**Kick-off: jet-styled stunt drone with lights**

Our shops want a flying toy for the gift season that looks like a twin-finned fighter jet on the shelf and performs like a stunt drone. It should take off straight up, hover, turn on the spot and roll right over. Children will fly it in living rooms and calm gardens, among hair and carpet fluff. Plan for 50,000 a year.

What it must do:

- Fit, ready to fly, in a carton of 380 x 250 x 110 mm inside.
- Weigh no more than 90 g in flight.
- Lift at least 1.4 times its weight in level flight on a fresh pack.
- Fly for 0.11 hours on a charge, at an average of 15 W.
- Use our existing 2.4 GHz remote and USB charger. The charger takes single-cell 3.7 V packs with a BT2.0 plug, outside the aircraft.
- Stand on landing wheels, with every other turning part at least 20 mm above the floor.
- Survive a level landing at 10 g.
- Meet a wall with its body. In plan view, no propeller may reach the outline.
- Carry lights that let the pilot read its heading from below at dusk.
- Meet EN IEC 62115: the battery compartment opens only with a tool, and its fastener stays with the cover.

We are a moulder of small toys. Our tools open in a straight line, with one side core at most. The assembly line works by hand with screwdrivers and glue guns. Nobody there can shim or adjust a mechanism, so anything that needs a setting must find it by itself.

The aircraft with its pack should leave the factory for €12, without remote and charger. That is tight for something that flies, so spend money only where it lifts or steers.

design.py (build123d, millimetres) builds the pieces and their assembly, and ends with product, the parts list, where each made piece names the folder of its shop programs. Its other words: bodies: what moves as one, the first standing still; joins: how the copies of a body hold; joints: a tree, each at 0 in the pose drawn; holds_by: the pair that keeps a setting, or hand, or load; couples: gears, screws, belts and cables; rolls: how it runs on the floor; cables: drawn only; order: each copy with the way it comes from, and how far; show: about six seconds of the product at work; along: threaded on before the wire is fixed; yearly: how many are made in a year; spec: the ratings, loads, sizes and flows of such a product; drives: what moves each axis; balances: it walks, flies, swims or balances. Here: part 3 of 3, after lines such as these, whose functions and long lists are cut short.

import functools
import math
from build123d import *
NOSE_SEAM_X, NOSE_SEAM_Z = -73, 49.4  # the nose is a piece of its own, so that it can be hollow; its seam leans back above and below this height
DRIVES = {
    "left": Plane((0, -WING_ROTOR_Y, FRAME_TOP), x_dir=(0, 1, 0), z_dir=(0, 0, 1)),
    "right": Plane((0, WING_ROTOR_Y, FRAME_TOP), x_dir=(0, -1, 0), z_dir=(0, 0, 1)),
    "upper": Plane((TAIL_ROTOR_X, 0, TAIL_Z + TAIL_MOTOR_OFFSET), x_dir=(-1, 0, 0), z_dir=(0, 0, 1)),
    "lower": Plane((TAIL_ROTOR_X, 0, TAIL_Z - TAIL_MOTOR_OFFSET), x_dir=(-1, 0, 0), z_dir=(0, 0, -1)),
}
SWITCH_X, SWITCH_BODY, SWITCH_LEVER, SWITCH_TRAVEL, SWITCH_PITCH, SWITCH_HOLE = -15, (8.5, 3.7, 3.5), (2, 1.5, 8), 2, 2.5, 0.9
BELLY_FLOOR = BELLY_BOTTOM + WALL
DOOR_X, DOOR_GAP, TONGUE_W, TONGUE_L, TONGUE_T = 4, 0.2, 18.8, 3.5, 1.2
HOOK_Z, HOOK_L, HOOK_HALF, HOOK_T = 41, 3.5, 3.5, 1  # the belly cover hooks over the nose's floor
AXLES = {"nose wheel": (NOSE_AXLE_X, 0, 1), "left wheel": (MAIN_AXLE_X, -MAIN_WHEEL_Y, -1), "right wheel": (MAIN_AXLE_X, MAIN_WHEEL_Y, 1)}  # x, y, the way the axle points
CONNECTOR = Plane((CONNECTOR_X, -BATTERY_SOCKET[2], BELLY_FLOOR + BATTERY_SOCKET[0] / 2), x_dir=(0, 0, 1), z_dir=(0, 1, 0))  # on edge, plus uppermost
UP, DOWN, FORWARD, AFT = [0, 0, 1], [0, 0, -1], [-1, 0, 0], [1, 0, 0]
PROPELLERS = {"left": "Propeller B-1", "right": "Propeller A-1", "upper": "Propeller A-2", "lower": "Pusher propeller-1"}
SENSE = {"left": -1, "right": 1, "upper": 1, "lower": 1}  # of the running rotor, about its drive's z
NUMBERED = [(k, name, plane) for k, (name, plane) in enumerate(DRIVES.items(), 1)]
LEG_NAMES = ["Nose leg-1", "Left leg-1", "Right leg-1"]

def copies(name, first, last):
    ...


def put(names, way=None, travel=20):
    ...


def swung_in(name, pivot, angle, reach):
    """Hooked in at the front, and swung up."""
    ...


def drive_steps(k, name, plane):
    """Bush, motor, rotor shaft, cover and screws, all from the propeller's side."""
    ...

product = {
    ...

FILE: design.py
    "order": [  # the insert comes in the frame, from the mould
        put("Frame-1"), put("Insert-1", DOWN), *drive_steps(*NUMBERED[0]), *drive_steps(*NUMBERED[1]),
        {"group": "tail", "steps": [put("Tail beam-1"), *drive_steps(*NUMBERED[2]), *drive_steps(*NUMBERED[3])]}, put("@tail", UP), put(copies("Beam screw", 1, 2), UP),
        {"group": "board", "steps": [put("Flight board-1"), put(copies("Socket", 1, 6), UP), put(["Switch body-1", "Switch lever-1"], DOWN), put("Barometer pad-1", UP)]},
        put("@board", UP), put(copies("Board screw", 1, 4), UP), put(copies("Plug", 1, 6), UP),
        {"group": "foam", "steps": [put("Airframe-1"), put(copies("Anchor", 1, 4), DOWN), put("Nose-1", FORWARD)]}, put("@foam", UP, 50), put(copies("Frame screw", 1, 4), DOWN),
        put("Canopy-1", UP), put("Nozzle-1", AFT), put(copies("Fin clip", 1, 4), UP), put(copies("Fin", 1, 2), UP), put(copies("Leg plate", 1, 2), DOWN),
        {"group": "left lights", "steps": [put("Left light strip-1"), put(copies("LED", 1, 6), DOWN)]}, put("@left lights", DOWN),
        {"group": "right lights", "steps": [put("Right light strip-1"), put(copies("LED", 7, 12), DOWN)]}, put("@right lights", DOWN),
        {"group": "belly", "steps": [put("Belly cover-1"), put("Chin pod-1", DOWN), put(copies("Chin screw", 1, 2), UP)]}, swung_in("@belly", [NOSE_SEAM_X, 0, HOOK_Z], 4, HOOK_L), put(copies("Belly screw", 1, 4), DOWN),
        *[step for k, (name, (_, _, way)) in enumerate(zip(LEG_NAMES, AXLES.values()), 1) for step in (
            {"group": f"gear {k}", "steps": [put(name), put(f"Wheel-{k}", [0, way, 0]), put(f"Tyre-{k}", [0, way, 0]), put(f"Hub cap-{k}", [0, way, 0])]}, put(f"@gear {k}", DOWN))],
        *[put(PROPELLERS[name], plane.z_dir) for _, name, plane in NUMBERED],
        {"group": "connector", "steps": [put("Battery socket-1"), put("Battery plug-1", CONNECTOR.z_dir)]},
        {"group": "door", "steps": [put("Battery door-1"), put("Battery pad-1", UP), put("Battery-1", UP), put("@connector", UP)]},
        swung_in("@door", [DOOR_X, 0, BELLY_FLOOR], 8, TONGUE_L + 0.5), put("Door screw-1", DOWN),
    ],
    "show": [
        {"move": {"power": SWITCH_TRAVEL}, "seconds": 0.4},
        {"light": True, "seconds": 0.6},
        {"move": {f"{name} rotor": 720 * SENSE[name] for name in DRIVES}, "seconds": 1.5},
        {"move": {"roll": 200, **{f"{name} rotor": 3600 * SENSE[name] for name in DRIVES}}, "seconds": 3.5, "steady": True},
    ],
    "spec": {"size": [338, 226, 95], "grams": 85, "volts": 3.7, "watts": 15, "run_hours": 0.11,
             "loads": [{"on": copy, "newtons": newtons, "way": DOWN}  # the heavy parts in a landing at 10 g
                       for copy, newtons in (("Battery-1", 1.2), ("Gear cover-1", 1.1), ("Gear cover-2", 1.1), ("Gear cover-3", 2.2))]},
}
